Hand-over after the visit to a rental firm that hires lifting gear to facade and building-site crews.

They want a heavy-lift multirotor drone that flies on a power tether. It holds up washing hoses, lamps and small loads where a crane can't stand. Crews change weekly, so expect hard landings, knocked rotors, rain and dust.

- Rated slung load: 85 kg. On the tether alone it should hold 40 kg, hose and tether included, for a whole shift.
- Their ground winch delivers 800 to 1,000 V DC. Airborne supply: 18 kW.
- Their packs are 52 V, 41 Ah, 14.7 kg, with a body 336 x 132 mm. One rides along as reserve, with places for two more. If the tether dies at full load, they need three minutes to land.
- One failed rotor drive must not bring it down. If all control is lost, it must not fall freely.
- Ready to fly, it must stay within a 4 m square pad. Packed, it goes through a van door 1.55 m wide and 1.7 m high.
- Four people carry it: 100 kg at most with one pack and the tether equipment.
- Two people set it up without tools, and it must refuse to start if they set it up wrongly. A knocked blade is changed on site with hand keys.
- Sling and tether may trail 20 degrees from plumb without touching anything. They also want somewhere to strap small gear.
- High-voltage parts to IP54.

Volume is 2,000 a year. Works cost should stay under 20,000 euros, without packs and winch.

We are a mid-sized airframe maker with machining, sheet-metal, welding, composite lay-up, printing and assembly shops. Outside suppliers cover moulding, casting, forging, extrusion, stamping, rubber, springs, electronics and coating.

# The design

**1. What the air has to carry**
The mass budget is 78.7 kg: airframe 55, reserve pack 14.7, converter 4, its carrier and the equipment plate 5. With 85 kg slung, that is 163.7 kg, or 401 N for each of four lifting points. With a 1.575 m rotor (1.95 m²) the induced speed is √(401 / (2 x 1.225 x 1.95)) = 9.2 m/s, so the ideal power is 4 x 401 x 9.2 = 14.7 kW. A little over half of the electrical power reaches the air, so I plan for 27.6 kW, or 530 A at 52 V. The tether gives 18 kW. Power goes with weight to the 1.5, so the tether alone holds 163.7 x (18/27.6)^⅔ = 123 kg, which leaves 44 kg of load. Heavier lifts draw on the pack.

**2. Four coaxial pairs, not eight arms**
Four single rotors would fall with one failed drive. Eight single rotors in an even ring on a 4 m pad could be at most 1.17 m across. Together they'd sweep 8.6 m² against 7.8 m² here, but need eight hinges to fold and check. I stack two rotors on each of four arms, with the mounts on a square at ±831 mm. Neighbouring upper discs clear each other by about 70 mm, and the whole spans about 3.25 m.

**3. Direct drive**
A gearbox would add eight wearing units. A 60 rpm/V outer-rotor motor drives each propeller directly, rated at 19 N m and 33 at peak. The blades give an estimated 15 N per N m, so a hover at full load asks 200/15 = 13 N m, and more from the lower rotor in the upper one's wash. If one drive stops, its partner needs 401/15 = 27 N m. That is within the peak but over the rated torque, so the drone must land at once. Each shaft runs in two 6003 bearings. One M8 screw clamps propeller hub, bell, inner rings and spacer as a solid column.

**4. Blades that a hirer can afford to break**
Sixteen blades a drone make 32,000 a year. Laid-up carbon would be lighter and stiffer, but hand work at that number breaks the cost aim. I mould them in PA6-GF30. The root is 15.7 mm thick and would freeze with voids, so a core forms the middle third and a second shot covers it. Each blade folds on a 10 mm shoulder screw. To change one, four M6 and the two pivot screws come out, plus two M4 for an upper rotor's hood. The hub stays on its own central screw.

**5. Arms that fold and can't fly with a lever open**
Detachable arms would expose power plugs and get lost. Each arm folds 138 degrees about a vertical pivot, front arms first. Two rotors at an estimated peak of 483 N bend the hinge with 2 x 483 x 0.575 = 555 N m. The pivot takes this as about 10 kN at each bush. At its threaded end 7.2 kN of that goes on into the fork's cheek: 7.2 kN / 62 mm² = 116 MPa in shear; bending adds up to 7.2 kN x 10.5 mm / 135 mm³ = 560 MPa. Hardened 420 steel yields above 1,000 MPa, but fatigue at the thread is to be tested. The carbon tubes are 60 x 2 mm. At the rear socket's mouth they see 966 N x 0.93 m / 5,115 mm³ = 175 MPa. Their lay-up isn't specified yet and must be proved at that stress.

A hand lever hooks behind a catch screw that is shimmed for each arm. A sprung pin locks the lever, and a Hall switch keeps the drives off while any lever is open.

**6. One frame, one load path**
A die-cast ring surrounds the reserve pack, takes the four arm sockets and serves as cable duct. A welded frame would need jigs and machining after distortion, 2,000 times a year. Forged saddles carry the legs, and cast hangers carry a battery cage on each side. A bent channel between the hangers holds the load eye, rated for 230 kg. The runners are two bent tube loops, clamped on so that a bent one can be replaced. The equipment plate has a 300 mm guarded opening under the eye, which lets sling and tether swing 23 degrees.

**7. From 1,000 V to the motors**
Three isolated 6 kW modules sit under a finned heat sink with two 120 mm fans, on the rear legs. They feed two copper bars under the deck, in parallel with the pack, which therefore takes over without switching. Every plus lead has its own fuse: 400 A for the converter, 300 A for arms and cages. The leads run inside the arms, and coils in the outer tubes give the hinges slack. Plus and return end on M6 and M5 at the controllers, so the return lug won't go on the plus screw. Ideal diodes keep empty cage sockets dead.

**8. When everything fails**
A parachute with its own trigger and cell stands behind the frame. Two risers tie it to pad eyes that break at 16 kN.

**Making**
- Die casting, A380: frame, motor bases, bells, controller cases and backs, hangers, tee caps, converter case. They need draft and even walls; machining is kept to seats, bores, threads and the converter's seal.
- Gravity die casting, A356: motor mounts, with a riser on each screw post.
- Forging, 6061-T6: arm sockets, forks, knuckles, propeller hubs, blade clamps, saddles, tees. Their flanks mostly have 1.5 to 7 degrees of draft, and machined faces 1 mm of stock or more.
- Injection moulding: PA6-GF30 for blades, fans, cages, caps, saddles, clips and feet; PC-ABS for nose, radome and parachute box.
- Laser-cut 5052 sheet, bent where needed: floor, hatch, load beam, carrier, fan shroud, equipment plate. Terminal lids are stamped, their gaskets die-cut.
- Extrusion: latch levers, heat sink, rails. Legs and crossbars are sawn tube; skid loops are mandrel-bent.
- Turning: shafts, spacers, rotor rings, pivots, safety pins, guide posts.
- Bought: stators, magnets, bearings, carbon tubes, converter modules, battery sockets, fuses, sensors, lock-out switch, parachute pack, fasteners.

**Assembly**
1. Fit socket, bus bars, floor plate, flight controller and radio to the frame.
2. Add legs, skids, hangers, equipment plate and converter.
3. Fit load beam and cages.
4. Bolt on the inner arms with forks and latches.
5. Fit nose, tower, parachute and arm clips.
6. Hang the outer arms; fit controllers, motors and propellers; bolt the phase leads and close their lids.
7. Bolt all leads to the bars through the hatch, and close it.
8. Fit the chin, then the pack.

For service, the hatch opens the bus, and the terminal lids free a motor's leads without opening its controller.

**Check against the brief**
- 85 kg: met with the pack's help only. Keeping three minutes in reserve (26.5 Ah) leaves 14.5 Ah at 220 A, about four minutes a lift, or two and a half if the aircraft comes out at 90 kg. Packs in the cages extend that, but each takes 14.7 kg off the load.
- 40 kg on the tether alone: 44 kg at the budget mass. A first sum of part weights points to about 90 kg, which would leave 33 kg: missed unless weight comes out. At least 90 - (123 - 40) = 7 kg must go, plus whatever the separate drives and the stronger converter add, first from the cast and forged parts, as far as their strength allows. To be tested.
- 18 kW from 800 to 1,000 V: missed at 52 V. Three 6 kW modules give it at 58 V, a full pack's voltage; at 52 V their 310 A limit leaves 16 kW, or 36 kg of load at the budget mass. The modules must give 18,000/52 = 346 A together, with lead and fuse to suit, whose room is to be worked out. Cooling is to be tested.
- Reserve: 41 Ah / 530 A = 4.6 minutes from a full pack, so the charge is enough within the lift limit above. Whether one pack bears 530 A for three minutes is to be tested.
- Two more packs: met, one in each cage, once the tether lead and the stores in the right one are out.
- One drive out: missed. If only a motor stops, its partner needs 27 of 33 N m; to be tested in flight. But both drives of an arm share a board, a pair of power leads, a signal cable and a fuse; if one of these fails, only the parachute is left. Each drive must get its own of all four; their room and weight are to be worked out.
- No free fall: parachute fitted; drop to be tested. It can't help below the height it needs to open, which its maker must state.
- Pad: met, 3.25 m.
- Van door: 1.30 m over the folded motors and 1.0 m high. The blades must be turned by hand to pass the other arms. Turned out by the planned 20 degrees, the rear upper ones span 2 x (549 + 48 + 737 x sin 16.5° + 21) = 1.65 m over their trailing edges: missed. A smaller turn that still clears the front motors must be worked out.
- Mass: met at 78.7 kg. At 90, only 10 kg is left for the separate drives and the stronger converter; to be weighed.
- Set-up without tools: met, with hand levers, a snap-in pack and a plug. Start lock: missed. It sees an open lever, but not a locking pin that hasn't sprung back, so each pin needs a magnet and a Hall switch too. Their room in the fork is to be worked out, and the lock to be tested. Blade change with hand keys: met. But blades of either hand fit every hub, either way up, and nothing detects it: roots and hubs need shapes that refuse a wrong blade.
- Swing: met, 23 degrees, for a sling or tether tied to the eye. Small gear: met by the plate, 647 x 410 mm with the opening.
- IP54: the converter has a cord seal and glands; to be tested. The 1,000 V coupling and plug are listed without a rating and must be bought to IP54. The motors are open, and their bearings are listed as plain 6003, without seals: rain and dust call for 6003-2RS.
- Hard landings: not shown. The legs must be worked out for a sink speed agreed with the buyer, then drop-tested.
- Cost: not costed; the sum is due before release. Moulded blades, the cast frame and cast motor parts serve it.

Weak spots still open: nylon blades soften when wet, and their estimated twist limit is then 2,350 rpm against 2,080 at full thrust. The drives cap speed at 2,080, since the motors could reach 60 x 58 = 3,480 on a full pack, and flutter is still open: soaked blades must be spun beyond the cap, and stiffened if they flutter. How much thrust bending reaches the latch must be measured. There is no stop button on board: the ground breaker leaves the pack on the bus, so the stop is a radio command. A radio link lost for a second on the ground stops the drives too. The flight controller takes the drone to be on the ground only while the downward radar reads standing height and the rotors lift less than half the empty weight. The frame is reached only past the blades, so a guarded, latching lock-out switch on the left of the nose bars every start once the radio stop has brought the rotors to rest. The flight controller reads it before each start, and takes a broken lead as locked. It has no say in flight, where a fault in it would stop all eight drives.

The model below doesn't have the separate drives, the pin switches, the blade-matched hubs, the sealed bearings, the stronger converter or the saving in weight yet. Separate drives, pin switches, blade-matched hubs, blade and drop tests and the cost sum hold up its release; weight and converter current must be settled before 40 kg is promised.

design.py (build123d, millimetres) builds the pieces and their assembly, and ends with product, the parts list, where each made piece names the folder of its shop programs. Part 1 of 5:

FILE: design.py
"""Tethered coaxial heavy-lift drone: four folding arms, eight 62-inch rotors, 18 kW airborne converter."""
import functools
import math
from collections import defaultdict, namedtuple
from contextlib import contextmanager

from build123d import *


CUT, KEEP = Mode.SUBTRACT, Mode.INTERSECT
UP, DOWN = (0, 0, 1), (0, 0, -1)
BOTH = (1, -1)
STOCK = 1  # left on forged and cast faces that are machined
FORGE_DRAFT = 3
BOARD_T, BOARD_CORNER, BOARD_HOLE = 1.6, 4, 3.2  # circuit boards
CABLE_SLEEVE, LEAD_SLEEVE = (34, 17), (16, 5)  # diameter and length of the rubber sleeves
CLAMP_GAP = 0.4  # between the halves of a split clamp
Drilling = namedtuple("Drilling", "at along d depth kind")  # kind: drill, point (blind), flat, ream, tap, tap through


def holes(points, along, d, depth, kind="drill"):
    return [Drilling(Vector(p), Vector(along).normalized(), d, depth, kind) for p in points]


def taps(points, along, d, depth):
    return holes(points, along, d, depth, "tap")


def four(x, y, z):
    return [(i * x, j * y, z) for i in BOTH for j in BOTH]


def level(points, z):
    return [(p[0], p[1], z) for p in points]


def polar(r, angle):
    return r * math.cos(math.radians(angle)), r * math.sin(math.radians(angle))


def tan(angle):
    return math.tan(math.radians(angle))


def across_x(half):
    """An outline's corners with their mirror images across the x axis."""
    return half + [(p[0], -p[1], *p[2:]) for p in half[::-1] if p[1]]


def across_y(half):
    return half + [(-p[0], *p[1:]) for p in half[::-1] if p[0]]


# Airframe. The nose is +x; the right side is -y. Heights are counted from SOLE above the floor.
SOLE = 8
ARM_Z = 714
ROTOR_D = 1575
ROTOR_XY = 831  # the mounts stand on a square; leaning in, the upper rotors are 2330 across its corners
ROTOR_TILT = 4  # each pair leans inward along its arm
ARM_HEADING = {"front": 47, "rear": 140}
ARM_LENGTH = {"front": 858, "rear": 979}  # frame face to rotor axis
ARM_ROOT = {end: (way * ROTOR_XY - polar(ARM_LENGTH[end], ARM_HEADING[end])[0], ROTOR_XY - polar(ARM_LENGTH[end], ARM_HEADING[end])[1])
            for end, way in (("front", 1), ("rear", -1))}
TUBE_D, TUBE_WALL, TUBE_SEAT, LEAD_IN = 60, 2, 60.2, 0.6  # the seat leaves a bond gap
LOCK_PIN_D, LOCK_PIN_L = 5, 8  # grooved pins clock and secure each bonded tube

# Motor: z runs outward from the face that sits on the mount.
BEARING_BORE, BEARING_D, BEARING_W = 17, 35, 10  # 6003 C3
BEARING_Z, BEARING_SEAT, SHAFT_D = (2, 30), BEARING_D + 0.02, BEARING_BORE + 0.01  # the outer rings slip in with retaining compound; the shaft is m5
SPACER_D, SPACER_BORE, SPACER_Z = 21, BEARING_BORE + 0.1, (BEARING_Z[0] + BEARING_W, BEARING_Z[1])
CIRCLIP_Z, CIRCLIP_GROOVE, CIRCLIP_SLOT = 40, 37, 1.6  # DIN 472 35 x 1.5
BASE_RIM_R, BASE_RIM_Z, BASE_FLOOR, BASE_PAD_Z, BASE_HUB_Z = 83, 9, 2.2, 6, 45
BASE_CONE = [(74, 0), (BASE_RIM_R, BASE_RIM_Z)]
BASE_VENTS = [a for a in range(0, 360, 8) if abs(a - 90) > 26]
PILOT_R, PILOT_H = 33, 3  # locates the motor in its mount
MOTOR_BOLT = 27  # four M6 on a square of twice this
LEAD_Y, LEAD_PITCH, LEAD_BOSS_Z, LEAD_D, LEAD_WAY = 67.5, 14, -8, 7, 11.5  # a lead's lug passes its way
BASE_HOLES = (holes(four(MOTOR_BOLT, MOTOR_BOLT, BASE_PAD_Z), DOWN, 6.6, BASE_PAD_Z + 1)
              + holes([(side * LEAD_PITCH, LEAD_Y + 9, LEAD_BOSS_Z / 2) for side in BOTH], (0, -1, 0), 3.5, 5))  # drains of the leads' boss
STATOR_D, STATOR_BORE, STATOR_Z, STATOR_H, STATOR_YOKE, SLOTS, TOOTH_W = 155, 120, 23, 16, 4, 36, 5.5
COIL_R, COIL_Z = (64.5, 75.5), (14.5, 44.5)
MAGNETS, MAGNET_R, MAGNET_Z = 42, (78.2, 81.2), (22, 40)
RING_D, RING_Z = 167, (20, 47)
RING_PROFILE = [(MAGNET_R[1], RING_Z[0] + 0.5), (MAGNET_R[1] + 0.5, RING_Z[0]), (RING_D / 2 - 0.4, RING_Z[0]), (RING_D / 2, RING_Z[0] + 0.4),
                (RING_D / 2, RING_Z[1]), (MAGNET_R[1] + 0.6, RING_Z[1]), (MAGNET_R[1], RING_Z[1] - 0.6)]
BELL_Z, BELL_PLATE, BELL_SPIGOT_Z, BELL_RIB_Z = RING_Z[1], 2.5, 42, 56
BELL_TOP = 62  # hub and bosses are faced in one cut, so that the shaft's screw clamps a solid column
BELL_SPIGOT_D, BELL_BORE = 2 * MAGNET_R[1] - 0.04, SHAFT_D + 0.03  # the spigot is bonded, the bore keyed
SHAFT_TOP, SHAFT_HEAD_D, SHAFT_HEAD_H = 66, 22, 3  # its end is the propeller's pilot
SHAFT_HOLES = taps([(0, 0, SHAFT_TOP)], DOWN, 8, 18)
SHAFT_BORE = (10, 37)  # hollow from the head to under the upper bearing
KEY_W, KEY_L, KEY_Z, KEY_SEAT, KEYWAY_R = 4, 16, 49.5, 2.5, 10.3  # DIN 6885 A 4 x 4 x 16
FAN_R, FAN_Z, FAN_WALL, VANES, VANE_R = 102, (BELL_Z + BELL_PLATE, 59, 70), 2, 20, 83
FAN_COVER_LINE = [(38, FAN_Z[1] + FAN_WALL), (73, FAN_Z[1] + FAN_WALL), (80, FAN_Z[2]), (FAN_R, FAN_Z[2])]
FAN_SCREWS = [polar(66, a) for a in range(45, 360, 90)]
PROP_BOLT = 17.5  # four M6 on a square of twice this
BELL_HOLES = (holes(four(PROP_BOLT, PROP_BOLT, BELL_TOP), DOWN, 6, BELL_TOP - BELL_Z, "tap through")
              + holes([(*p, FAN_Z[1]) for p in FAN_SCREWS], DOWN, 4, FAN_Z[1] - BELL_Z, "tap through"))

# Propeller: the hub's bar lies along x.
PIVOT_R, ROOT_R, WASHER_T, WASHER_D, SPRING_GAP = 50, 24, 1, 42, 1.1
ROOT_T, ROOT_BUSH_L = 15.7, 16  # the spring bears on the bush; the root keeps 0.4 of room for its scatter and for swelling
HUB_SEAT_Z, HUB_PARTING, HUB_PILLAR, HUB_BORE, HUB_WEB_Z, HUB_WASHER_T = 79, 75, (50, 50), 36, SHAFT_TOP + 1, 4
SHOULDER_D, SHOULDER_SEAT, SHOULDER_L, SHOULDER_Z, ROOT_BUSH = 10, 10.02, 35, HUB_SEAT_Z - 4, 14  # ISO 7379; the shoulder enters the hub
CLAMP_Z = HUB_SEAT_Z + WASHER_T + ROOT_BUSH_L + SPRING_GAP
CLAMP_T, CLAMP_BOSS = 6, SHOULDER_Z + SHOULDER_L - CLAMP_Z
BLADE_Z = HUB_SEAT_Z + WASHER_T + ROOT_T / 2
BLADE_TOE, BLADE_OVERFOLD = 1.5, 3  # degrees past parallel: as it lies, and at its stop
BLADE_SPAN = ROTOR_D / 2 - PIVOT_R
# span, leading edge, chord, pitch angle, thickness, height of the leading edge, share of aerofoil
BLADE_ROWS = [(28, 23, 46, 0, 14.7, 0, 0), (50, 23, 47, 1, 14.2, 0, 0.15), (75, 25, 56, 5, 13.5, 1, 0.55), (102, 29, 74, 11, 12, 4, 0.9),
              (130, 33, 98, 18, 10.5, 7, 1), (160, 35, 110, 19, 9.8, 8, 1), (200, 35, 108, 18, 9.4, 8, 1), (260, 33, 99, 16, 8.6, 7, 1),
              (330, 30, 89, 14, 7.7, 6, 1), (410, 26, 78, 12, 6.6, 5, 1), (490, 23, 68, 10, 5.5, 4, 1), (570, 19, 58, 9, 4.4, 3, 1),
              (640, 16, 49, 8, 3.5, 2.5, 1), (690, 12, 41, 7, 2.9, 2, 1), (720, 5, 31, 6, 2.5, 1, 1), (BLADE_SPAN, -8, 14, 6, 2.2, 0, 1)]
BLADE_EDGE, BLADE_CAMBER, ROOT_END = 1, 0.035, ROOT_R - 0.4
BLADE_CREST = 0.2  # of the chord: thickest near the nose, so that mass and stiffness lie close behind the lift and the blade keeps its pitch
# The thick part is moulded in two shots, so that it freezes without voids; the first is the middle third
BLADE_CORE = [(0.05, 0.95), (0.05, 0.95), (0.04, 0.92), (0.03, 0.7), (0.025, 0.6), (0.025, 0.58), (0.025, 0.57), (0.03, 0.55), (0.035, 0.52), (0.05, 0.46),
              (0.06, 0.4), (0.11, 0.31)]  # from and to, in chords, row by row
CORE_SHARE, CORE_INSET, CORE_BOSS, CORE_EYE, CORE_WEB, PIP_D = 1 / 3, 2.4, 19, 13.2, 3, 3
CORE_PIPS = [(4, 0.12), (4, 0.42), (6, 0.25), (8, 0.25), (10, 0.22)]  # row and share of the chord
GUARD_SCREW_Y, GUARD_WALL, GUARD_W = 19, 2.5, 74
PIVOTS = [(side * PIVOT_R, 0) for side in BOTH]
HUB_HOLES = (holes(four(PROP_BOLT, PROP_BOLT, CLAMP_Z), DOWN, 6.6, CLAMP_Z - BELL_TOP)
             + holes([(*p, HUB_SEAT_Z) for p in PIVOTS], DOWN, 8, HUB_SEAT_Z - BELL_TOP, "tap through")
             + holes([(0, 0, HUB_WEB_Z + STOCK)], DOWN, 25, STOCK, "flat") + holes([(0, 0, HUB_WEB_Z)], DOWN, BEARING_BORE + 0.03, HUB_WEB_Z - BELL_TOP, "ream"))
CLAMP_HOLES = (holes(four(PROP_BOLT, PROP_BOLT, CLAMP_Z), UP, 6.6, CLAMP_T) + holes([(*p, CLAMP_Z) for p in PIVOTS], UP, SHOULDER_D + 0.03, CLAMP_BOSS, "ream")
               + holes([(0, side * GUARD_SCREW_Y, CLAMP_Z) for side in BOTH], UP, 4, CLAMP_T, "tap through"))
BLADE_HOLES = holes([(0, 0, ROOT_T / 2 + 2)], DOWN, ROOT_BUSH - 0.03, ROOT_T + 2, "ream")  # the drill takes the stub of the sprue with it
GUARD_ROOF = [(100, 139), (76, 126, 30), (30, 124, 20), (0, 140, 14)]
GUARD_HEM = [(100, 135), (88, 121), (88, 106, 6), (76, CLAMP_Z + 1, 6), (34, CLAMP_Z + 1, 6), (22, 106, 6)]
GUARD_PINS = [Plane((x, math.copysign(GUARD_W / 2 - (z - CLAMP_Z + 4) * tan(3), y), z), (1, 0, 0), (0, y, tan(3))) for x, y, z in four(24, 1, 114)]

# Motor mount: the origin is where the arm's axis meets the rotor's; x runs outward.
MOUNT_H, MOUNT_WALL, MOUNT_POST, MOUNT_DRAFT = 47, 4.6, 13, 1.05  # half the distance between the two motors
MOUNT_PLAN = across_x([(46, 22, 4), (26, 41, 4), (-36, 41, 4), (-46, 30, 4)])
MOUNT_COLLAR_D, MOUNT_COLLAR_X, MOUNT_TUBE_X = 66.4, -68, 6
MOUNT_PIN = (-56, 39)  # a screw on each side pins the bonded tube
MOUNT_TIE_Y = 38  # each inner post is tied into the side wall
MOUNT_FEED_X, MOUNT_FEED_Z = -17.5, (-14, -34)  # a web on the tie feeds the lower post past the sleeve, and runs out between these heights
POD = Rot(0, -ROTOR_TILT, 0)
MOTOR_SEATS = (POD * Pos(0, 0, MOUNT_H), POD * Rot(180, 0, 0) * Pos(0, 0, MOUNT_H))
MOUNT_TAPS = holes(four(MOTOR_BOLT, MOTOR_BOLT, 0), DOWN, 6, 14, "tap")  # in each motor seat
CAP_SCREW_X, CAP_SEAT_Y, CAP_WALL, CAP_SHIELD, CAP_H = 22, 44.9, 2.2, 3.8, 41
MOUNT_HOLES = [h for s in BOTH for h in holes([(CAP_SCREW_X, s * 41, 0)], (0, -s, 0), 4, 9, "tap")
               + holes([(MOUNT_PIN[0], s * MOUNT_PIN[1], 0)], (0, -s, 0), 5, MOUNT_PIN[1] - TUBE_D / 2 + 0.5, "tap through")]
CAP_HOLES = [h for s in BOTH for h in holes([(CAP_SCREW_X, s * CAP_SEAT_Y, 0)], (0, -s, 0), 4.5, CAP_SHIELD + 0.5)]

# Speed controller: the origin is on the tube's axis, x runs outward, z away from the tube.
ESC_X, ESC_L, ESC_W, ESC_WALL, ESC_DRAFT = -201, 146, 122, 2.4, 1
ESC_BACK_Z, ESC_RIM_Z, ESC_FIN_Z, ESC_TOP_Z = 35.6, 38, 66, 81
ESC_FINS = [6 * k - 10 for k in range(8)]
ESC_FIN_BAY = (ESC_FINS[0] - 4.5, ESC_FINS[-1] + 4.5)
ESC_BOARD_Z, ESC_PAD_GAP, ESC_PAD_T = 62.5, 0.5, 0.65
ESC_BOARD, ESC_BOARD_T, ESC_BOARD_CORNER = (136, 108), 2.6, 10
ESC_BOARD_SCREWS = [(-63, 0)] + [(x, side * 50) for x in (-22, 46) for side in BOTH]
ESC_SEAM_X, ESC_BAND_X, ESC_MARKS = 40, -55, [(-62, 22 * k) for k in range(-2, 3)]
LID_T, LID_GASKET_T, LID_WINDOW = 1.2, 1, (55.5, 66.5, 7.5, 46.5)  # a lid over each motor's terminals
LID_SEAT_Z, LID_BOSS_Z = ESC_TOP_Z - LID_T - LID_GASKET_T, 70.5
LID_OUTLINE = [(ESC_SEAM_X + 0.6, 0.8, 1.5), (70.6, 0.8, 1.5), (70.6, 58.6, 7), (ESC_SEAM_X + 0.6, 58.6, 1.5)]
LID_HOLES = [(x, y) for x in (46, 63) for y in (4.4, 50)]
LID_SCREWS = [(x, side * y) for x, y in LID_HOLES for side in BOTH]
ESC_COVER_SCREWS = [p[:2] for p in four(ESC_L / 2 - 5.5, ESC_W / 2 - 5.5, 0)]
ESC_POSTS = [(5 + x, y) for x in (-44, 44) for y in (-52, -38.5, 38.5, 52)]
ESC_INLET_X, ESC_INLET_D = -25, CABLE_SLEEVE[0]  # the leads come out of the tube here
ESC_PIN, ESC_SIGNAL_X, ESC_LOCK_X, ESC_PHASE_X = (-39, 8), -18.5, -11.5, 61  # the board's bus terminals, keyed sockets and phase terminals
BUS_TERMINAL, BUS_THREADS, ANGLE_LUG = (13, 8), {"Plus": 6, "Return": 5}, (12, 3, 25)  # the return lug doesn't go on the plus screw; barrel, palm and height
PHASE_TERMINAL, PHASE_COLLAR, PHASE_LUG = (11, 5), (8, ESC_BOARD_T + 0.5), (1.5, 21)  # the lug lies on the collar, clear of the laminate; palm and reach
PHASE_SEAT_Z = ESC_BOARD_Z - ESC_BOARD_T + PHASE_COLLAR[1]
ESC_OUTLET_Y, ESC_OUTLET_Z = 27, PHASE_SEAT_Z + PHASE_LUG[0] - LEAD_D / 2
ESC_PHASES = [(ESC_PHASE_X, side * ESC_OUTLET_Y + k * LEAD_PITCH) for side in BOTH for k in (-1, 0, 1)]
TERMINAL_LEGS, LEG_HOLE = [(2.54 * i, 2.54 * j) for i in range(-2, 3) for j in range(-2, 3)], 1.6
ESC_BOARD_HOLES = (holes(level(ESC_PHASES, 0), UP, PHASE_COLLAR[0] + 0.1, ESC_BOARD_T)
                   + holes([(ESC_PIN[0] + x, side * ESC_PIN[1] + y, 0) for x, y in TERMINAL_LEGS for side in BOTH], UP, LEG_HOLE, ESC_BOARD_T))
ESC_OUTLETS = [Plane((ESC_L / 2 - (ESC_OUTLET_Z - ESC_RIM_Z) * tan(ESC_DRAFT), side * ESC_OUTLET_Y, ESC_OUTLET_Z), (0, 1, 0), (1, 0, tan(ESC_DRAFT))) for side in BOTH]
SADDLE_WALL, SADDLE_X = 3, (-59, 68)
ESC_CASE_HOLES = (holes([(*p, ESC_RIM_Z) for p in ESC_COVER_SCREWS], UP, 3, 8, "tap") + holes([(*p, ESC_BOARD_Z) for p in ESC_BOARD_SCREWS], UP, 3, 7.5, "tap")
                  + taps([(*p, LID_SEAT_Z) for p in LID_SCREWS], DOWN, 3, 6)
                  + [h for at in ESC_OUTLETS for h in holes([at.from_local_coords((k * LEAD_PITCH, 0, 0)) for k in (-1, 0, 1)], -at.z_dir, LEAD_WAY, ESC_WALL + 0.5)])
ESC_BACK_HOLES = holes([(*p, 0) for p in ESC_POSTS], UP, 4, 10, "tap")
FERRULE_D, FERRULE_H, GROMMET_T = 12, 12, 2

# Arm hinge: the origin is on the arm's axis beside the pivot; x runs outward, the arm folds toward +y.
HINGE_X, PIVOT_Y, FOLD = -575, 38, 138
PIVOT_D, BUSH_D, BUSH_FLANGE = 12, 14, 1
KNUCKLE_H, KNUCKLE_BUTT, KNUCKLE_COLLAR, KNUCKLE_TUBE_X, KNUCKLE_BORE = 33, -16, (68, 92), 14, 54
CATCH_X, CATCH_Y, CATCH_FLAT = 8, -43, -34.6  # the block that carries the catch, and the flat behind it
# The catch is the head of an M5 cap screw, drawn tight on a pack of shims that is chosen for each arm, 1 to 3 thick in steps of 0.1
CATCH_SCREW_Y, CATCH_SCREW_L, CATCH_HEAD, CATCH_SHIMS = -39.5, 10, 5, (5.1, 8, 2)
COLLAR_SCREW, COLLAR_LUG, COLLAR_SLIT = (80, 44), 10, 1.5
KNUCKLE_WAIST = (12, 34.6, 13, 5)  # a pocket that sets the barrel off: from x, floor, half height and corner
FORK_GAP, FORK_H, FORK_EAR, FORK_WEB, FORK_SLEEVE_X, FORK_TUBE_X, FORK_WALL_Y = KNUCKLE_H + BUSH_FLANGE + 0.1, 43, 17, (-73, -64), -125, -68, -22
FORK_SHOULDER = (FORK_WEB[1], 40)  # the cheeks' edge runs from the ear to here, and stops the fold
LATCH_PIN, LATCH_PIN_D, LATCH_GAP, LATCH_OPEN = (-48, -41.5), 8, 0.7, 64.5  # the gap holds a disc spring
LATCH_H, HOOK_X, HOOK_TIP = 2 * FORK_GAP - LATCH_GAP, CATCH_X + CATCH_SHIMS[2] + CATCH_HEAD + 0.05, CATCH_FLAT + 0.05
BUFFERS, BUFFER_D, BUFFER_L, BUFFER_SEAT = [(KNUCKLE_BUTT, -27.2, side * 19) for side in BOTH], 8, 8, 7.2  # they press the catch on the hook
# The lever's safety catch: its collar stands in a keyhole of the fork's cheek; pressed down, its stem runs out through the slot
SAFETY_AT, SAFETY_WELL, SAFETY_WEB, SAFETY_TRAVEL, SAFETY_SLOT = (-28, -43), 18, 2.5, 2.8, 4
SAFETY_STEM, SAFETY_COLLAR, SAFETY_FLANGE, SAFETY_TAIL = (3.5, 8), (6, 3), (7, 1.5), 4.5  # diameter and height; stem and collar stand on the lever's face
SAFETY_BUSH, SAFETY_SPRING = (8, 6), {"wire": 0.6, "outer": 6.4, "active_coils": 6, "free_length": 16, "fitted_length": 11}
SAFETY_DEPTH = SAFETY_BUSH[1] + SAFETY_FLANGE[1] + SAFETY_SPRING["fitted_length"]
SAFETY_R, SAFETY_ANGLE, SAFETY_SWING = math.dist(SAFETY_AT, LATCH_PIN), math.degrees(math.atan2(SAFETY_AT[1] - LATCH_PIN[1], SAFETY_AT[0] - LATCH_PIN[0])), 36
SENSOR_AT, SENSOR_D, SENSOR_L, MAGNET = (1.5, CATCH_Y - 2, 14), 6.5, 18, (3, 2)  # a Hall switch sees a magnet in the shut lever
KNUCKLE_PIN, FORK_PIN = (58, 34.5), (-112, 33.83)  # x and y of the seats of the lock pins
STOP_R, STOP_HEAD = 28, 13  # an M8 cap screw
FORK_EDGE = math.degrees(math.atan2(FORK_SHOULDER[1] - PIVOT_Y, FORK_SHOULDER[0]) - math.acos(FORK_EAR / math.hypot(FORK_SHOULDER[0], FORK_SHOULDER[1] - PIVOT_Y)))
STOP_ANGLE = FORK_EDGE + math.degrees(math.acos((FORK_EAR + STOP_HEAD / 2) / STOP_R)) - FOLD
STOP_AT = (polar(STOP_R, STOP_ANGLE)[0], PIVOT_Y + polar(STOP_R, STOP_ANGLE)[1])
PIN_R, PIN_END, PIN_HEAD_D, PIN_HEAD_H, SPOT_D = PIVOT_D / 2 - 0.015, 0.3 - FORK_H, 19, 2.5, 22
PIN_HOLES = taps([(0, 0, PIN_END)], UP, 8, 19)
PIN_SOCKET = (6.05, 5)  # for a 6 mm hexagon key
PIN_PILOT = holes([(0, 0, FORK_H + PIN_HEAD_H)], DOWN, 6.2, PIN_SOCKET[1] + 1.5, "point")
KNUCKLE_TOP_HOLES = holes([(0, PIVOT_Y, KNUCKLE_H)], DOWN, BUSH_D, 2 * KNUCKLE_H, "ream") + holes([(*STOP_AT, KNUCKLE_H)], DOWN, 8, 16, "tap")
COLLAR_SCREWS = [(COLLAR_SCREW[0], COLLAR_LUG, side * COLLAR_SCREW[1]) for side in BOTH]
KNUCKLE_SIDE_HOLES = (holes([(x, y + 1.5, z) for x, y, z in COLLAR_SCREWS], (0, -1, 0), 10, 1.5, "flat") + holes(COLLAR_SCREWS, (0, -1, 0), 5.5, COLLAR_LUG - 0.5, "point")
                      + holes([(x, -COLLAR_SLIT / 2, z) for x, y, z in COLLAR_SCREWS], (0, -1, 0), 5, COLLAR_LUG + 1, "tap through"))
KNUCKLE_JIG_HOLES = (holes(BUFFERS, (1, 0, 0), BUFFER_D + 0.1, BUFFER_SEAT, "point") + holes([SENSOR_AT], (0, 1, 0), SENSOR_D + 0.1, SENSOR_L + 7)
                     + taps([(CATCH_X, CATCH_SCREW_Y, 0)], (-1, 0, 0), 5, CATCH_SCREW_L + 2)
                     + [h for s in BOTH for h in holes([(KNUCKLE_PIN[0], s * KNUCKLE_PIN[1], 0)], (0, -s, 0), LOCK_PIN_D, 5)])
FORK_JIG_HOLES = [h for s in BOTH for h in holes([(FORK_PIN[0], s * FORK_PIN[1], 0)], (0, -s, 0), LOCK_PIN_D, 5)]
LATCH_WALL_Y, FORK_BORE = -32.5, 46
FORK_RELIEF = (-58, -24, 24, 6)  # a pocket behind the lever: from x, to x, half height and depth
FORK_TOP_HOLES = (holes([(0, PIVOT_Y, FORK_H + 2.5)], DOWN, SPOT_D, 2.5, "flat") + holes([(0, PIVOT_Y, FORK_H)], DOWN, PIVOT_D, 2 * FORK_H, "ream")
                  + holes([(*LATCH_PIN, FORK_H - 1.5)], DOWN, LATCH_PIN_D - 0.02, 2 * FORK_H - 3, "ream")
                  + holes([(*SAFETY_AT, FORK_H - 1.5)], DOWN, SAFETY_WELL, FORK_H - 1.5 - FORK_GAP - SAFETY_WEB, "flat")
                  + holes([(*SAFETY_AT, FORK_GAP + SAFETY_WEB)], DOWN, SAFETY_COLLAR[0] + 0.3, SAFETY_WEB))
FORK_BOTTOM_HOLES = holes([(0, PIVOT_Y, -FORK_H - 2.5)], UP, SPOT_D, 2.5, "flat")
LATCH_SECTION = [(-56, -49.5, 2), (40, -49.5, 20), (58, -44, 8), (66, -46, 1), (66, -42.5, 1), (57, -40.4, 10), (40, -46, 18), (HOOK_X + 9, -46, 2), (HOOK_X + 6, HOOK_TIP, 1),
                 (HOOK_X + 1.6, HOOK_TIP, 0.5), (HOOK_X, -37.5, 2), (HOOK_X, -46, 0.5), (-20, -46, 1), (-23, -37, 3), (-33, -37, 3), (-35, -46, 0.8), (-39, -46, 1),
                 (-42.5, -34.3, 3), (-53, -34.3, 3), (-58.5, -42.5, 1)]
LATCH_HOLES = holes([(*LATCH_PIN, LATCH_H)], DOWN, LATCH_PIN_D + 0.1, LATCH_H, "ream")
SAFETY_HOLES = (holes([(*SAFETY_AT, LATCH_H)], DOWN, SAFETY_BUSH[0] + 0.1, SAFETY_BUSH[1], "flat")
                + holes([(*SAFETY_AT, LATCH_H)], DOWN, SAFETY_FLANGE[0] + 0.2, SAFETY_DEPTH, "flat"))
MAGNET_AT = (SENSOR_AT[0], -46, FORK_GAP + SENSOR_AT[2])
MAGNET_HOLES = holes([MAGNET_AT], (0, -1, 0), MAGNET[0] + 0.1, MAGNET[1], "flat")

# Arm socket: z runs outward from the face that sits on the frame.
SOCKET_FLANGE, SOCKET_T, SOCKET_H, SOCKET_TUBE_Z, SOCKET_PILOT, SOCKET_BORE = (74, 86), 8, 50, 2, (49.8, 3), 42
SOCKET_BOLTS, SOCKET_PIN = (26, 33), (38, 34.4)  # height and radius of the lock pins' seats
SOCKET_HOLES = (holes(four(*SOCKET_BOLTS, SOCKET_T), DOWN, 6.6, SOCKET_T)
                + [h for s in BOTH for h in holes([(s * SOCKET_PIN[1], 0, SOCKET_PIN[0])], (-s, 0, 0), LOCK_PIN_D, 5)])
AERIAL_AT, AERIAL_SCREW_Y, AERIAL_GAP, AERIAL_LUGS, AERIAL_W = 130, -43, 3, 12, 22
AERIAL_HOLES = holes([(AERIAL_LUGS / 2, AERIAL_SCREW_Y, AERIAL_W / 2)], (-1, 0, 0), 4.5, AERIAL_LUGS)

# Centre frame, nose, tower and parachute, in the product's own frame.
FRAME_Z, DECK_Z, FRAME_WALL, FRAME_SIDE_WALL, FRAME_PAD, FRAME_DRAFT = 670, 758, 2.8, 4, 8.6, 0.6
FRAME_FRONT, FRAME_REAR, FRAME_SIDE, FRAME_NOTCH, FRAME_CORNER_STOCK = 274, -107.5, 230, (-46, 116), 1.3
FRAME_REAR_WALL, FRAME_RIB, FRAME_RIBS = 3.6, 4.4, [((-104, 166), (12, 172)), ((-43, 115), (8, 163))]  # they truss each rear corner to the slot
CORNERS = {(end, side): Plane((ARM_ROOT[end][0], side * ARM_ROOT[end][1], ARM_Z), (*polar(1, side * ARM_HEADING[end] + 90), 0), (*polar(1, side * ARM_HEADING[end]), 0))
           for end in ("front", "rear") for side in BOTH}
BATTERY_X, BATTERY, BATTERY_Z, EAR_Z, SLOT = 76, (132, 336), (545, 820), 786, (137, 343)
FLANGE_X, FLANGE_Y, FLANGE_T = (-30, 182), 245, 6
SADDLE_BOLTS_X, SADDLE_BOLT_Y = (0, 75, 150), 237
FLOOR_T, FLOOR_Y = 2, 221
FLOOR_POSTS = [(x, side * y) for x, y in ((-80, 167), (-41, 113), (-2, 180), (126, 175.5), (256, 172)) for side in BOTH]
CLIP_X, CLIP_W, CLIP_H, CLIP_AXIS, CLIP_R, CLIP_OPEN = (0, 150), 42, 102, (258, 655), 6, 90  # the height is counted from the axis (y, z)
CLIP_PIN, CLIP_EAR, CLIP_LUG, CLIP_STRAP = (4, 45), 4.2, (11.5, 8.6), 42  # pin; thickness of the ears; offset and width of the lugs; height of the strap's screw
NOSE_EARS = [(x, side * y) for x, y in ((250, 174), (180, 85)) for side in BOTH]
CHUTE_X, CHUTE_Y, CHUTE_Z, CHUTE_CORNER, CHUTE_RIM, SHELL = (-217, -50), 120, (598, 785), 34, 10, 2.2
CHUTE_WELLS = [(x, side * y) for x, y in ((-33, 58), (-62, 148)) for side in BOTH]
CHUTE_RIVETS = [(x, side * y) for x, y in ((CHUTE_X[0] + 12.5, CHUTE_Y - 12.5), (CHUTE_X[1] - 3, CHUTE_Y - 22)) for side in BOTH]
CHUTE_FEET, CHUTE_FOOT_Z, FLUTE_R = [(-63, side * 107) for side in BOTH], FRAME_Z + 8, 5.6  # two flutes stand on lugs in the frame's notch
CHUTE_LUG = [(FRAME_NOTCH[0] + 1, 95, 0), (-68.5, 103.5, 5), (-68.5, 137.5, 0), (FRAME_NOTCH[0] + 1, FRAME_NOTCH[1] + 1, 0)]
RISERS, RISER_D, RISER_BOSS, PAD_EYE = [(-19, side * 80) for side in BOTH], 5, 12, (16, 4)  # where the parachute hangs; half pitch and foot of its eyes
RISER_SCREWS = [(x + side * PAD_EYE[0], y) for x, y in RISERS for side in BOTH]
PLUG_X, PLUG_SCREW, PLUG_LEAD, PLUG_T, PLUG_COLLAR = 170, 40, 13, 12, (15.6, 12)  # the battery socket; its pins pass the deck in collars
DATA_WAY = 5.5  # under each cage's socket, for the lead of its data contacts
AVIONICS, RADIO = ((232, -30), (66, 104, 26)), ((230, 78), (58, 56, 20))
MODULE_SCREWS = [(x, y + side * (w / 2 + 5)) for (x, y), (_, w, _) in (AVIONICS, RADIO) for side in BOTH]
DECK_WAY, CHIN_WAY = (232, -112), (385, 0)
NOSE_REAR, NOSE_TOP, CHIN_Z = 188, 812, 606
NOSE_BELT = [(405, 0, 0), (405, 60, 39), (352, 126, 61)]  # x, y and heading of the upright facets at the seam
NOSE_SLOPES = [((403, 0, 742), 0, 35), ((380, 90, 752), 39, 40), ((300, 152, 772), 72, 35)]  # a point, heading and rise of each
CHIN_SLOPES = [((404, 0, 656), 0, -42), ((378, 93, 654), 40, -42), ((314, 147, 654), 68, -48), ((FRAME_FRONT + 2, 0, 668), 180, -8)]
CHIN_WELLS = [(x, side * y) for x, y in ((376, 50), (292, 118)) for side in BOTH]
TOWER_X, TOWER_D, TOWER_Z, TOWER_SPINE, TOWER_SCREW_R = 294, 114, (NOSE_TOP, 958, 988), 72, 47
TOWER_SCREWS = [(TOWER_X + polar(TOWER_SCREW_R, a)[0], polar(TOWER_SCREW_R, a)[1]) for a in range(45, 360, 90)]
RADAR_FEET = [(TOWER_X + x, y) for x, y, _ in four(24, 24, 0)]
POSTS, POST_Z = [(205, side * 170) for side in BOTH], 813
CHEEK = Plane((NOSE_BELT[2][0], -NOSE_BELT[2][1], FRAME_Z), (*polar(1, 90 - NOSE_BELT[2][2]), 0), (*polar(1, -NOSE_BELT[2][2]), tan(2)))
CHEEK = CHEEK.shift_origin(CHEEK.from_local_coords((-38, 50, 0)))  # the laser scanner's seat
LOCKOUT = Plane((CHEEK.origin.X, -CHEEK.origin.Y, CHEEK.origin.Z), (-CHEEK.x_dir.X, CHEEK.x_dir.Y, 0), (CHEEK.z_dir.X, -CHEEK.z_dir.Y, CHEEK.z_dir.Z))  # the lockout switch's seat, opposite
CHIN = Plane(CHIN_SLOPES[0][0], (0, 1, 0), (1, 0, tan(CHIN_SLOPES[0][2])))
CHIN = CHIN.shift_origin(CHIN.from_local_coords((0, -42, 0)))  # the pilot camera's seat
SCANNER_SCREW, CAMERA_SCREW, ALTIMETER_X, ALTIMETER_SCREW = 20, 13, 312, 30
HUB_BOARD_X, HUB_BOARD, HUB_BOARD_Z = 322, (80, 180), FRAME_Z + 10
HUB_BOARD_SCREWS = [(x, y) for x in (-35, 35) for y in (-85, 0, 85)]
HUB_INLET = (-26, 0)
HUB_SOCKETS = {"front left": (-14, 59), "front right": (-14, -59), "rear left": (-14, 70), "rear right": (-14, -70), "converter": (4, 70), "parachute": (4, -70),
               "strobe": (22, -70), "flight controller": (-14, -20), "radio": (-14, 20), "radar": (4, 0), "scanner": (22, -22), "camera": (22, -10), "altimeter": (22, 10),
               "battery": (22, 70), "left battery": (22, 80), "right battery": (22, -80), "lockout": (4, 80)}
# The plus and the return bar hang under the deck. Each lead has a screw of its own, and its lug points aft and outward.
BUS_X, BUS_W, BUS_T, BUS_EAR, INSULATOR_H, FUSE = (194, 240), 22, 4, (14, 113), (20, 30), (20, 10)
BUS_Z = [DECK_Z - FRAME_WALL - high - BUS_T for high in INSULATOR_H]  # the undersides
BUS_STUDS, LUG_ANGLE = {"feed": 38, "front": 68, "cage": 98, "rear": 128}, 125
BUS_FEET = [[(x + BUS_EAR[0], side * BUS_EAR[1]) for side in BOTH] for x in BUS_X]
LUGS = {4: (6, 1.5, 22), 35: (12, 3.5, 38), 50: (14, 3.5, 42)}  # by mm2: barrel, palm and reach
FUSES = {4: "Avionics fuse", 35: "Branch fuse", 50: "Converter fuse"}
FUSE_HOLE, FUSE_BUSH = 8.4, (6.2, 8.2, 10, 16, 2)  # an insulating bush: bore, shank and its length, flange and its thickness
HATCH_T, HATCH, HATCH_WAY = 1.2, (147, 270, 163), (160, 256, 146)  # from x, to x, half width
HATCH_SCREWS = [(x, side * y) for x, y in ((153, 60), (263, 60), (178, 155), (238, 155)) for side in BOTH]
FLOOR_WAYS, FLOOR_WAY_D = [(x, side * y) for x, y in ((24, 197), (-30, 195)) for side in BOTH], 35  # for rubber grommets
NOSE_DRAINS = [Plane(Vector(x, side * y, FRAME_Z) + Vector(*polar(8, side * (heading + 90))), (*polar(1, side * heading + 90), 0), (*polar(1, side * heading), tan(2)))
               for x, y, heading in NOSE_BELT[1:] for side in BOTH]
NOSE_HOLES = ([h for at in (CHEEK, LOCKOUT) for h in holes([at.from_local_coords((side * SCANNER_SCREW, 0, 0)) for side in BOTH], -at.z_dir, 4.5, SHELL + 0.5)
               + holes([at.origin], -at.z_dir, 12, SHELL + 0.5)]
              + [h for at in NOSE_DRAINS for h in holes([at.from_local_coords((0, 10, 0))], -at.z_dir, 3, SHELL + 0.5)])
CHIN_HOLES = (holes([CHIN.from_local_coords((side * CAMERA_SCREW, 0, 0)) for side in BOTH], -CHIN.z_dir, 3.4, SHELL + 0.5)
              + holes([CHIN.origin], -CHIN.z_dir, 8, SHELL + 0.5))
SIDE_LEAN = tan(FRAME_DRAFT)
FRONT_WAYS = [Plane((FRAME_FRONT - (712 - FRAME_Z) * SIDE_LEAN, side * 60, 712), (0, 1, 0), (1, 0, SIDE_LEAN)) for side in BOTH]
FLANGE_HOLES = holes([(x, side * SADDLE_BOLT_Y, FRAME_Z + FLANGE_T) for x in SADDLE_BOLTS_X for side in BOTH], DOWN, 6.6, FLANGE_T)
FRAME_HOLES = (
    [h for at in CORNERS.values() for h in holes([at.from_local_coords(p) for p in four(*SOCKET_BOLTS, 0)], -at.z_dir, 6, FRAME_PAD, "tap through")]
    + holes([(*p, FRAME_Z) for p in FLOOR_POSTS], UP, 3, 9, "tap")
    + holes([(*p, DECK_Z) for p in NOSE_EARS + CHUTE_WELLS + [(PLUG_X, side * PLUG_SCREW) for side in BOTH]], DOWN, 4, 8, "tap through")
    + holes([(*p, CHUTE_FOOT_Z) for p in CHUTE_FEET], DOWN, 4, CHUTE_FOOT_Z - FRAME_Z, "tap through")
    + holes([(*p, DECK_Z) for p in MODULE_SCREWS], DOWN, 3, 8, "tap through")
    + holes([(*p, DECK_Z) for p in RISER_SCREWS], DOWN, 6, RISER_BOSS + 3.5, "tap")
    + holes([(*p, DECK_Z) for p in BUS_FEET[0] + BUS_FEET[1] + [(PLUG_X, 0)]], DOWN, 6.6, FRAME_WALL)
    + [h for side in BOTH for h in holes([(BATTERY_X, side * (SLOT[1] / 2 + 5.5), EAR_Z - 12)], (0, -side, 0), 10, 6)]
    + [h for side in BOTH for h in holes([(BATTERY_X + x, side * (FRAME_SIDE - (ARM_Z + z - FRAME_Z) * SIDE_LEAN), ARM_Z + z) for x, z, _ in four(22, 16, 0)],
                                         (0, -side, -SIDE_LEAN), 3, FRAME_SIDE_WALL, "tap through")]  # for an accessory
    + [h for at in FRONT_WAYS for h in holes([at.origin], -at.z_dir, CABLE_SLEEVE[0], FRAME_WALL + 0.5)]
    + [h for at in CORNERS.values() for h in holes([at.origin], -at.z_dir, 50, FRAME_PAD)])

# Landing gear. Each side lies in a plane that leans inward: x forward, y up the plane, z outward (right side).
LEG_D, LEG_WALL, LEG_SPLAY, SKID_Y, SKID_Z, BEND_R = 32, 1.5, 13, 377, 20, 50  # bends of 1.5 D, made on a mandrel in annealed tube
GEAR = {side: Location(Plane((0, side * SKID_Y, SKID_Z), (1, 0, 0), (0, -polar(1, LEG_SPLAY)[0], -side * polar(1, LEG_SPLAY)[1]))) for side in BOTH}
LEG_FOOT_X, LEG_RAKE = {"front": 373, "rear": -471}, {"front": -13.5, "rear": 32.5}  # where each leg's line meets the skid's, and its lean
TEE_V, MOUTH_V, LEG_INSERT = {"front": 408, "rear": 301}, {"front": 568, "rear": 574}, 45
HUMP_V, HUMP = 107, (-224, -156, 138, 206)
RIDGE_V = (FRAME_Z - SKID_Z) / polar(1, LEG_SPLAY)[0]
BEAM_T, BEAM_V, HANGER_BOLT_V = 16, 618, 634  # half the saddle's thickness, its lower edge
FOOT_X, FOOT_L, FOOT_WALL, FOOT_BOLT_V = {"front": 318, "rear": -396}, 84, 4, 25
TEE_L, TEE_R, TEE_SCREW, TEE_EAR, TEE_ANGLE, TEE_BOSS = 110, 19.5, (45, 27), 9, 11.8, 46
BAR_D, BAR_WALL, BAR_START = 25, 1.5, 26  # the crossbars end this far from the legs' axes
CAGE_X, CAGE_Y, CAGE_H, CAGE, CAGE_WALL, CAGE_DRAFT = 24, 388, 262, (408, 158), 2.4, 0.6
CAGE_RIM, CAGE_NOTCH, CAGE_CORNER, CAGE_SKIRT = 4, (175, 23), 24, 11
CAGE_GATE = (0, -20)  # a stub of the sprue stays under the floor
CAGE_WINDOWS, CAGE_WINDOW_Z = [(-152, -99), (-42, 42), (99, 152)], (36, 114)
CAGE_END_RIBS, CAGE_END_GUSSETS = (14, 30, 46, 176, 204, 232), (34, 48)  # heights of the ribs across each channel; gussets under the rim beside it
LEDGE_T, LEDGE_Y, LEDGE_BOLT_X, SHELF_Y = 5, 309, 62, 294
HANGER_T, HANGER_FEET, POST_X, POST_H = 4.5, (-67, 115), 192, 24  # the posts stand clear of a battery's latch tabs
STUD_HEAD = (10, 8)
POST_PROFILE = [(2.75, 0), (12.5, 0), (12.5, 4), (9.5, POST_H), (2.75, POST_H)]
SKID_CLAMP_L, SKID_CLAMP_SCREW = 130, (45, 26)
HUMP_Y, HUMP_Z = SKID_Y - polar(HUMP_V, LEG_SPLAY)[1], SKID_Z + polar(HUMP_V, LEG_SPLAY)[0]
CAGE_Z = HUMP_Z + LEG_D / 2
LEDGE_Z = CAGE_Z + CAGE_H
LOAD_BEAM_Z, LOAD_BEAM_T, LOAD_BEAM_W, LOAD_BEAM_FLANGE, LOAD_BEAM_TAB, LOAD_BOLT_V, LOAD_BOLT_X, EYE_X = 430, 4, 124, 34, 42, 452, (-50, 0, 50), 10

# Equipment plate on the skids.
BAND_T, BAND_W, BAND_BOSS = 0.8, 16, 23  # band clamps; the boss's top from the tube's axis
BAND_WORM = (12, 14, 7)  # width and length of the worm's housing, and its hexagon
RAIL, RAIL_X, RAIL_LENGTH, RAIL_Z = 20, (-282, 243), 790, SKID_Z + BAND_BOSS  # slotted profile 20 x 20, groove 6
STRINGER_Y, RAIL_LIP, RAIL_BORE = 180, 1.6, 5
STRINGER_LENGTH = RAIL_X[1] - RAIL_X[0] - RAIL - 1
PLATE_X, PLATE_Y, PLATE_T = (-346, 301), 205, 1.5
PLATE_OPENING = 300  # plumb under the eye: sling and tether swing 23 degrees before they touch its guard
PLATE_SCREWS = [(x, y) for x in RAIL_X for y in (-165, -55, 55, 165)] + [(x, side * STRINGER_Y) for x in (-170, 130) for side in BOTH]
RAIL_HOLES = holes([(0, side * SKID_Y, RAIL) for side in BOTH], DOWN, 5.5, RAIL)

# Converter: the origin is on the rear crossbar's axis; x runs up the rear legs' plane, z away from it.
CARRIER_T, CARRIER_BAR_Y, CARRIER_TOP = 2.5, 130, 240
BOX_X, BOX, BOX_WALL, BOX_Z, BOX_FLANGE, BOX_DRAFT = 152, (196, 338), 2.2, (BAND_BOSS + CARRIER_T, 66), 3, 1
BOX_FEET = [(BOX_X + x, y) for x, y, _ in four(80, CARRIER_BAR_Y, 0)]
SINK, SINK_BASE, SINK_FIN, SINK_FIN_T, SINK_PITCH, SINK_RIBS = (220, 360), 3.5, 17, 2, 7, (-105, -77, -56, 42, 63, 105)
BOX_SCREWS = ([(BOX_X + side * SINK_RIBS[-1], y) for side in BOTH for y in (-150, 0, 150)]
              + [(BOX_X + x, side * (SINK[1] / 2 - 4)) for x in SINK_RIBS[2:4] for side in BOTH])  # along the sides and across both ends
SINK_TOP = BOX_Z[1] + SINK_BASE + SINK_FIN
FAN_S, FAN_T, FAN_P, FAN_BORE, FAN_HUB, FAN_BLADES = 120, 25, 105, 115.6, 42, 7  # axial fan 120 x 25
SHROUD_T, SHROUD_L, SHROUD_HALF, SHROUD_FOOT, SHROUD_RIBS = 1.2, 330, 66, 19.5, (SINK_RIBS[2], SINK_RIBS[-1])
SHROUD_SCREWS = [(BOX_X + x, side * 125) for x in SHROUD_RIBS for side in BOTH]
FANS = [(BOX_X + sum(SHROUD_RIBS) / 2, side * 80) for side in BOTH]
BRICKS, BRICK, BRICK_SCREW = (-105, 0, 105), (110, 86, 13), 49
POWER_BOARD, POWER_BOARD_Z, POWER_BOARD_X = (160, 318), BOX_Z[1] - 15, BOX_X - 7
POWER_BOARD_SCREWS = [(x, side * y) for x, y in ((-70, 152), (-70, 52), (70, 152), (70, 26)) for side in BOTH]
POWER_TERMINALS, FAN_SOCKETS = {"plus": (24, 52), "minus": (24, -52), "inlet": (-42, 52), "signal": (0, -52)}, (-140, 140)
BRICK_PINS = [(1, -34, -4), (2, -34, 26.5)] + [(pin, x, side * y) for pin, side in ((3, 1), (4, -1)) for x in (24, 36) for y in (12, 22, 32)]
LUG_HOLE, PIN_HOLE = 8.4, 2.2
POWER_BOARD_HOLES = (holes([(*POWER_TERMINALS[pole], 0) for pole in ("plus", "minus")], UP, LUG_HOLE, BOARD_T)
                     + holes([(x, at + y, 0) for at in BRICKS for _, x, y in BRICK_PINS], UP, PIN_HOLE, BOARD_T))
GLANDS = {"minus": 52, "inlet": -95, "plus": -52, "signal": 95, "left fan": 135, "right fan": -135}  # one lead in each
GLAND_THREADS = {name: 20 if name in ("plus", "minus", "inlet") else 12 for name in GLANDS}

GLAND_Z, GUARD_T, GUARD_SCREWS, BOX_BOSS = 43, 4, (-76, 18), 11  # blind holes, so that none passes the seal
GUARD_BAR, BOX_RIBS = -46, [side * y for y in (24, 118, 157) for side in BOTH]  # a bar across each guard; ribs under the flange, between the glands
EARTH_STUD, SINK_STUD = (BOX_X + 55, -112, BOX_Z[0] + BOX_BOSS), (BOX_X + SINK_RIBS[4], -112, BOX_Z[1])  # on bare metal, joined by a strap
SEAL_CORD, SEAL_GROOVE, SEAL_LINE = 2, (2.7, 1.5), (BOX[0] + 0.8, BOX[1] + 0.8, 9.4)  # squeezed 25% between milled faces
BOX_TOP = Plane((BOX_X + BOX[0] / 2 - (BOX_Z[1] - GLAND_Z) * tan(BOX_DRAFT), 0, GLAND_Z), (0, 1, 0), (1, 0, -tan(BOX_DRAFT)))
BOX_DRAIN = Plane((BOX_X - BOX[0] / 2 + (BOX_Z[1] - GLAND_Z + 5) * tan(BOX_DRAFT), 0, GLAND_Z - 5), (0, 1, 0), (-1, 0, -tan(BOX_DRAFT)))
BOX_ENDS = [Plane((BOX_X, side * (BOX[1] / 2 - (BOX_Z[1] - GLAND_Z) * tan(BOX_DRAFT)), GLAND_Z), (1, 0, 0), (0, side, -tan(BOX_DRAFT))) for side in BOTH]
BOX_HOLES = ([h for name, y in GLANDS.items() for h in holes([BOX_TOP.from_local_coords((y, 0, 0))], -BOX_TOP.z_dir, GLAND_THREADS[name], 5, "tap through")]
             + holes([BOX_DRAIN.origin], -BOX_DRAIN.z_dir, 12, 5, "tap through")
             + [h for at in BOX_ENDS for h in holes([at.from_local_coords((x, 0, 0)) for x in GUARD_SCREWS], -at.z_dir, 4, 8.3, "tap")]
             + taps([(*p, BOX_Z[0]) for p in BOX_FEET], UP, 4, 8) + taps([EARTH_STUD], DOWN, 4, 8.3))
RIM_HOLES = holes([(*p, BOX_Z[1]) for p in BOX_SCREWS], DOWN, 3.4, BOX_FLANGE)
SINK_HOLES = (holes([(*p, BOX_Z[1]) for p in BOX_SCREWS + [(POWER_BOARD_X + x, y) for x, y in POWER_BOARD_SCREWS] + [SINK_STUD[:2]]], UP, 3, 6.5, "tap")
              + holes([(POWER_BOARD_X + side * BRICK_SCREW, y, BOX_Z[1]) for y in BRICKS for side in BOTH], UP, 3, 6.5, "tap")
              + holes([(*p, SINK_TOP) for p in SHROUD_SCREWS], DOWN, 3, 7, "tap"))

# Bought parts: head diameter, head height and key size of the screws; size across flats and height of the nuts.
SCREW_HEADS = {"ISO4762": {3: (5.5, 3, 2.5), 4: (7, 4, 3), 5: (8.5, 5, 4), 6: (10, 6, 5), 8: (13, 8, 6)},
               "ISO7380": {3: (5.7, 1.65, 2), 4: (7.6, 2.2, 2.5), 5: (9.5, 2.75, 3)},
               "TAPPING": {2.9: (5.5, 2.4, 2), 4.2: (8, 3.5, 3), 5.5: (10.4, 4.6, 4)}}
NUTS = {4: (7, 5), 5: (8, 6.2), 10: (16, 11.4)}
PITCHES = {3: 0.5, 4: 0.7, 5: 0.8, 6: 1, 8: 1.25, 10: 1.5, 12: 1.5, 20: 1.5}
BEARING_SPLIT = 22.8
INNER_TUBE_L = {end: ARM_LENGTH[end] + HINGE_X + FORK_TUBE_X - SOCKET_TUBE_Z for end in ARM_LENGTH}
OUTER_TUBE_X = (HINGE_X + KNUCKLE_TUBE_X, MOUNT_TUBE_X)
PLUG_PINS = {"Contact pin": (PLUG_LEAD, 13, 28), "Guide pin": (28, 8, 33)}  # offset, diameter, height
PLUG_TAIL, HANDLE_Z = FRAME_WALL + INSULATOR_H[0], 856
RADAR_H = TOWER_Z[1] + 10 - NOSE_TOP
STROBE_Y, TETHER_PLUG_AT = -215, (152, 0)
BUNDLE, BUNDLE_FLAT = [(-160, 30, 30), (-125, 62, 54), (-75, 60, 62), (-20, 68, 76), (35, 66, 74), (72, 40, 48)], 16  # x, half width and half height
INSULATOR_TAPS = {high: taps([(0, 0, 0)], UP, 6, 9) + taps([(0, 0, high)], DOWN, 6, 9) for high in INSULATOR_H}
PLUG_TAPS = taps([(0, 0, -PLUG_TAIL)], UP, 8, 14)
DIODE, DIODE_V, DIODE_SCREW, DIODE_STUD = (88, 32, 12), 505, 36, 16  # an ideal diode on the back of each hanger
DIODE_TAPS = taps([(side * DIODE_SCREW, 0, 0) for side in BOTH], UP, 5, 9)
RADAR_TAPS = taps([(x - TOWER_X, y, 0) for x, y in RADAR_FEET], UP, 4, 10) + taps([(x - TOWER_X, y, RADAR_H) for x, y in TOWER_SCREWS], DOWN, 4, 10)
SCANNER_TAPS = taps([(side * SCANNER_SCREW, 0, 0) for side in BOTH], UP, 4, 10)
CAMERA_TAPS = taps([(side * CAMERA_SCREW, 0, 0) for side in BOTH], UP, 3, 8)
ALTIMETER_TAPS = taps([(0, side * ALTIMETER_SCREW, 0) for side in BOTH], UP, 3, 8)
SATELLITE_TAPS = taps([(0, 0, 0)], UP, 5, 10)
BAND_TAPS = taps([(0, 0, BAND_BOSS)], DOWN, 5, 6.5)

# Harness: cable diameters, and the radius of their bends in diameters.
POWER_D, FEED_D, TETHER_D, SIGNAL_D, COAX_D, FAN_LEAD_D, CABLE_BEND = 11, 13, 10, 5, 3, 4, 3.15
LANES = {"converter": 191, "cage": 203, "rear": 215}  # side by side in the frame's duct
SLACK_R, SLACK_STEP, SLACK_LEAD = 28, 32, 40  # the coil in each outer tube gives over 80 mm
SIDES = {-1: "right", 1: "left"}
ROTOR_DRIVE = {"rated": 19, "peak": 33, "speed": 12480, "brake": False}  # 0.16 N m/A at 120 A and 210 A; capped at 2080 rpm for the blades
FAN_DRIVE = {"rated": 0.01, "peak": 0.02, "speed": 13800, "brake": False}


# ---------------------------------------------------------------- sketches and features

def outline(points):
    """A sketch through corners (x, y), or (x, y, radius) where the corner is rounded."""
    if sum(a[0] * b[1] - b[0] * a[1] for a, b in zip(points, points[1:] + points[:1])) < 0:
        points = points[::-1]
    corners, runs = [Vector(*p[:2]) for p in points], []
    for k, here in enumerate(corners):
        radius = points[k][2] if len(points[k]) > 2 else 0
        back, ahead = (corners[k - 1] - here).normalized(), (corners[(k + 1) % len(points)] - here).normalized()
        if radius:
            half = math.radians(back.get_angle(ahead)) / 2
            reach, middle = radius / math.tan(half), (back + ahead).normalized() * (radius / math.sin(half) - radius)
            runs.append((here + back * reach, here + middle, here + ahead * reach))
        else:
            runs.append((here,))
    return joined(runs)


def joined(runs):
    """The sketch inside a chain of points and three-point arcs."""
    edges = []
    for run, following in zip(runs, runs[1:] + runs[:1]):
        if len(run) == 3:
            edges.append(Edge.make_three_point_arc(*run))
        if (following[0] - run[-1]).length > 1e-6:
            edges.append(Edge.make_line(run[-1], following[0]))
    return Face(Wire(edges))


def belt(*wheels):
    """The sketch inside a belt that runs anticlockwise round circles (x, y, radius)."""
    ways = [math.degrees(math.atan2(b[1] - a[1], b[0] - a[0]) - math.acos((a[2] - b[2]) / math.dist(a[:2], b[:2])))
            for a, b in zip(wheels, wheels[1:] + wheels[:1])]
    runs = []
    for k, (x, y, r) in enumerate(wheels):
        wrap = (ways[k] - ways[k - 1]) % 360
        runs.append(tuple(Vector(x, y) + Vector(*polar(r, ways[k - 1] + wrap * f)) for f in ((0, 0.5, 1) if r else (0,))))
    return joined(runs)


def box(x0, x1, y0, y1, r=0):
    return outline([(x0, y0, r), (x1, y0, r), (x1, y1, r), (x0, y1, r)])


def rect(w, h, r=0, x=0, y=0):
    return box(x - w / 2, x + w / 2, y - h / 2, y + h / 2, r)


def disc(d, x=0, y=0):
    return Face(Wire.make_circle(d / 2, Plane((x, y, 0))))


def sector(r0, r1, a0, a1):
    turns = (a0, (a0 + a1) / 2, a1)
    return joined([tuple(Vector(*polar(r1, a)) for a in turns), tuple(Vector(*polar(r0, a)) for a in turns[::-1])])


def arc_slot(r, width, a0, a1):
    outer, inner = ([Vector(*polar(r + side * width / 2, a)) for a in (a0, (a0 + a1) / 2, a1)[::side]] for side in BOTH)
    first, last = (Vector(*polar(r, a)) + Vector(*polar(width / 2, a + turn)) for a, turn in ((a0, -90), (a1, 90)))
    return joined([tuple(outer), (outer[-1], last, inner[0]), tuple(inner), (inner[-1], first, outer[0])])


def inset(points, walls):
    """The corners of an anticlockwise outline, each side moved inward by its wall."""
    walls = walls if isinstance(walls, list) else [walls] * len(points)
    sides, moved = [], []
    for a, b, wall in zip(points, points[1:] + points[:1], walls):
        nx, ny = (a[1] - b[1]) / math.dist(a[:2], b[:2]), (b[0] - a[0]) / math.dist(a[:2], b[:2])
        sides.append((nx, ny, nx * a[0] + ny * a[1] + wall))
    for k, (c, d, f) in enumerate(sides):
        a, b, e = sides[k - 1]
        moved.append(((e * d - b * f) / (a * d - b * c), (a * f - e * c) / (a * d - b * c), *points[k][2:]))
    return moved


def rounded(points, r):
    return [(*p[:2], r) for p in points]


def strip(line, t, r):
    """The section of sheet t thick that lies left of a line, bent at each corner with the inner radius r."""
    ways = [(Vector(*b) - Vector(*a)).normalized() for a, b in zip(line, line[1:])]
    near, far = [], []
    for point, a, b in zip(line, ways[:1] + ways, ways + ways[-1:]):
        turn, normal = a.cross(b).Z, Vector(0, 0, 1).cross(a + b) / (1 + a.dot(b))
        near.append((*point, 0 if not turn else r + t * (turn > 0)))
        far.append((point[0] + normal.X * t, point[1] + normal.Y * t, 0 if not turn else r + t * (turn < 0)))
    return outline(near + far[::-1])


def prism(sketch, z0, z1, draft=0, on=Plane.XY):
    """The sketch extruded from z0 to z1 above a plane, narrowing by the draft."""
    solid = extrude(sketch, abs(z1 - z0), dir=UP, taper=draft, mode=Mode.PRIVATE).solid()
    return (solid if z1 > z0 else solid.mirror(Plane.XY)).moved(on.location * Pos(0, 0, z0))


def parted(sketch, z0, parting, z1, draft, on=Plane.XY):
    """An extrusion that is widest at its parting and drafted both ways."""
    return prism(sketch, parting, z0, draft, on).fuse(prism(sketch, parting, z1, draft, on))


def turned(profile, on=Plane.XY):
    """A profile of (radius, height) revolved about a plane's normal."""
    return Solid.revolve(outline(profile).moved(Plane.XZ.location), 360, Axis.Z).moved(on.location)


def rise(sketch, z0, z1, draft=0, mode=Mode.ADD, on=Plane.XY):
    add(prism(sketch, z0, z1, draft, on), mode=mode)


def spin(profile, mode=Mode.ADD, on=Plane.XY):
    add(turned(profile, on), mode=mode)


def drill(drillings):
    """Cuts holes from 1 mm above their mouths; a thread is drawn at its major diameter."""
    add([turned([(0, -1), (h.d / 2, -1), (h.d / 2, h.depth), (0, h.depth + 0.3 * h.d * (h.kind == "point"))], Plane(h.at, z_dir=h.along)) for h in drillings], mode=CUT)
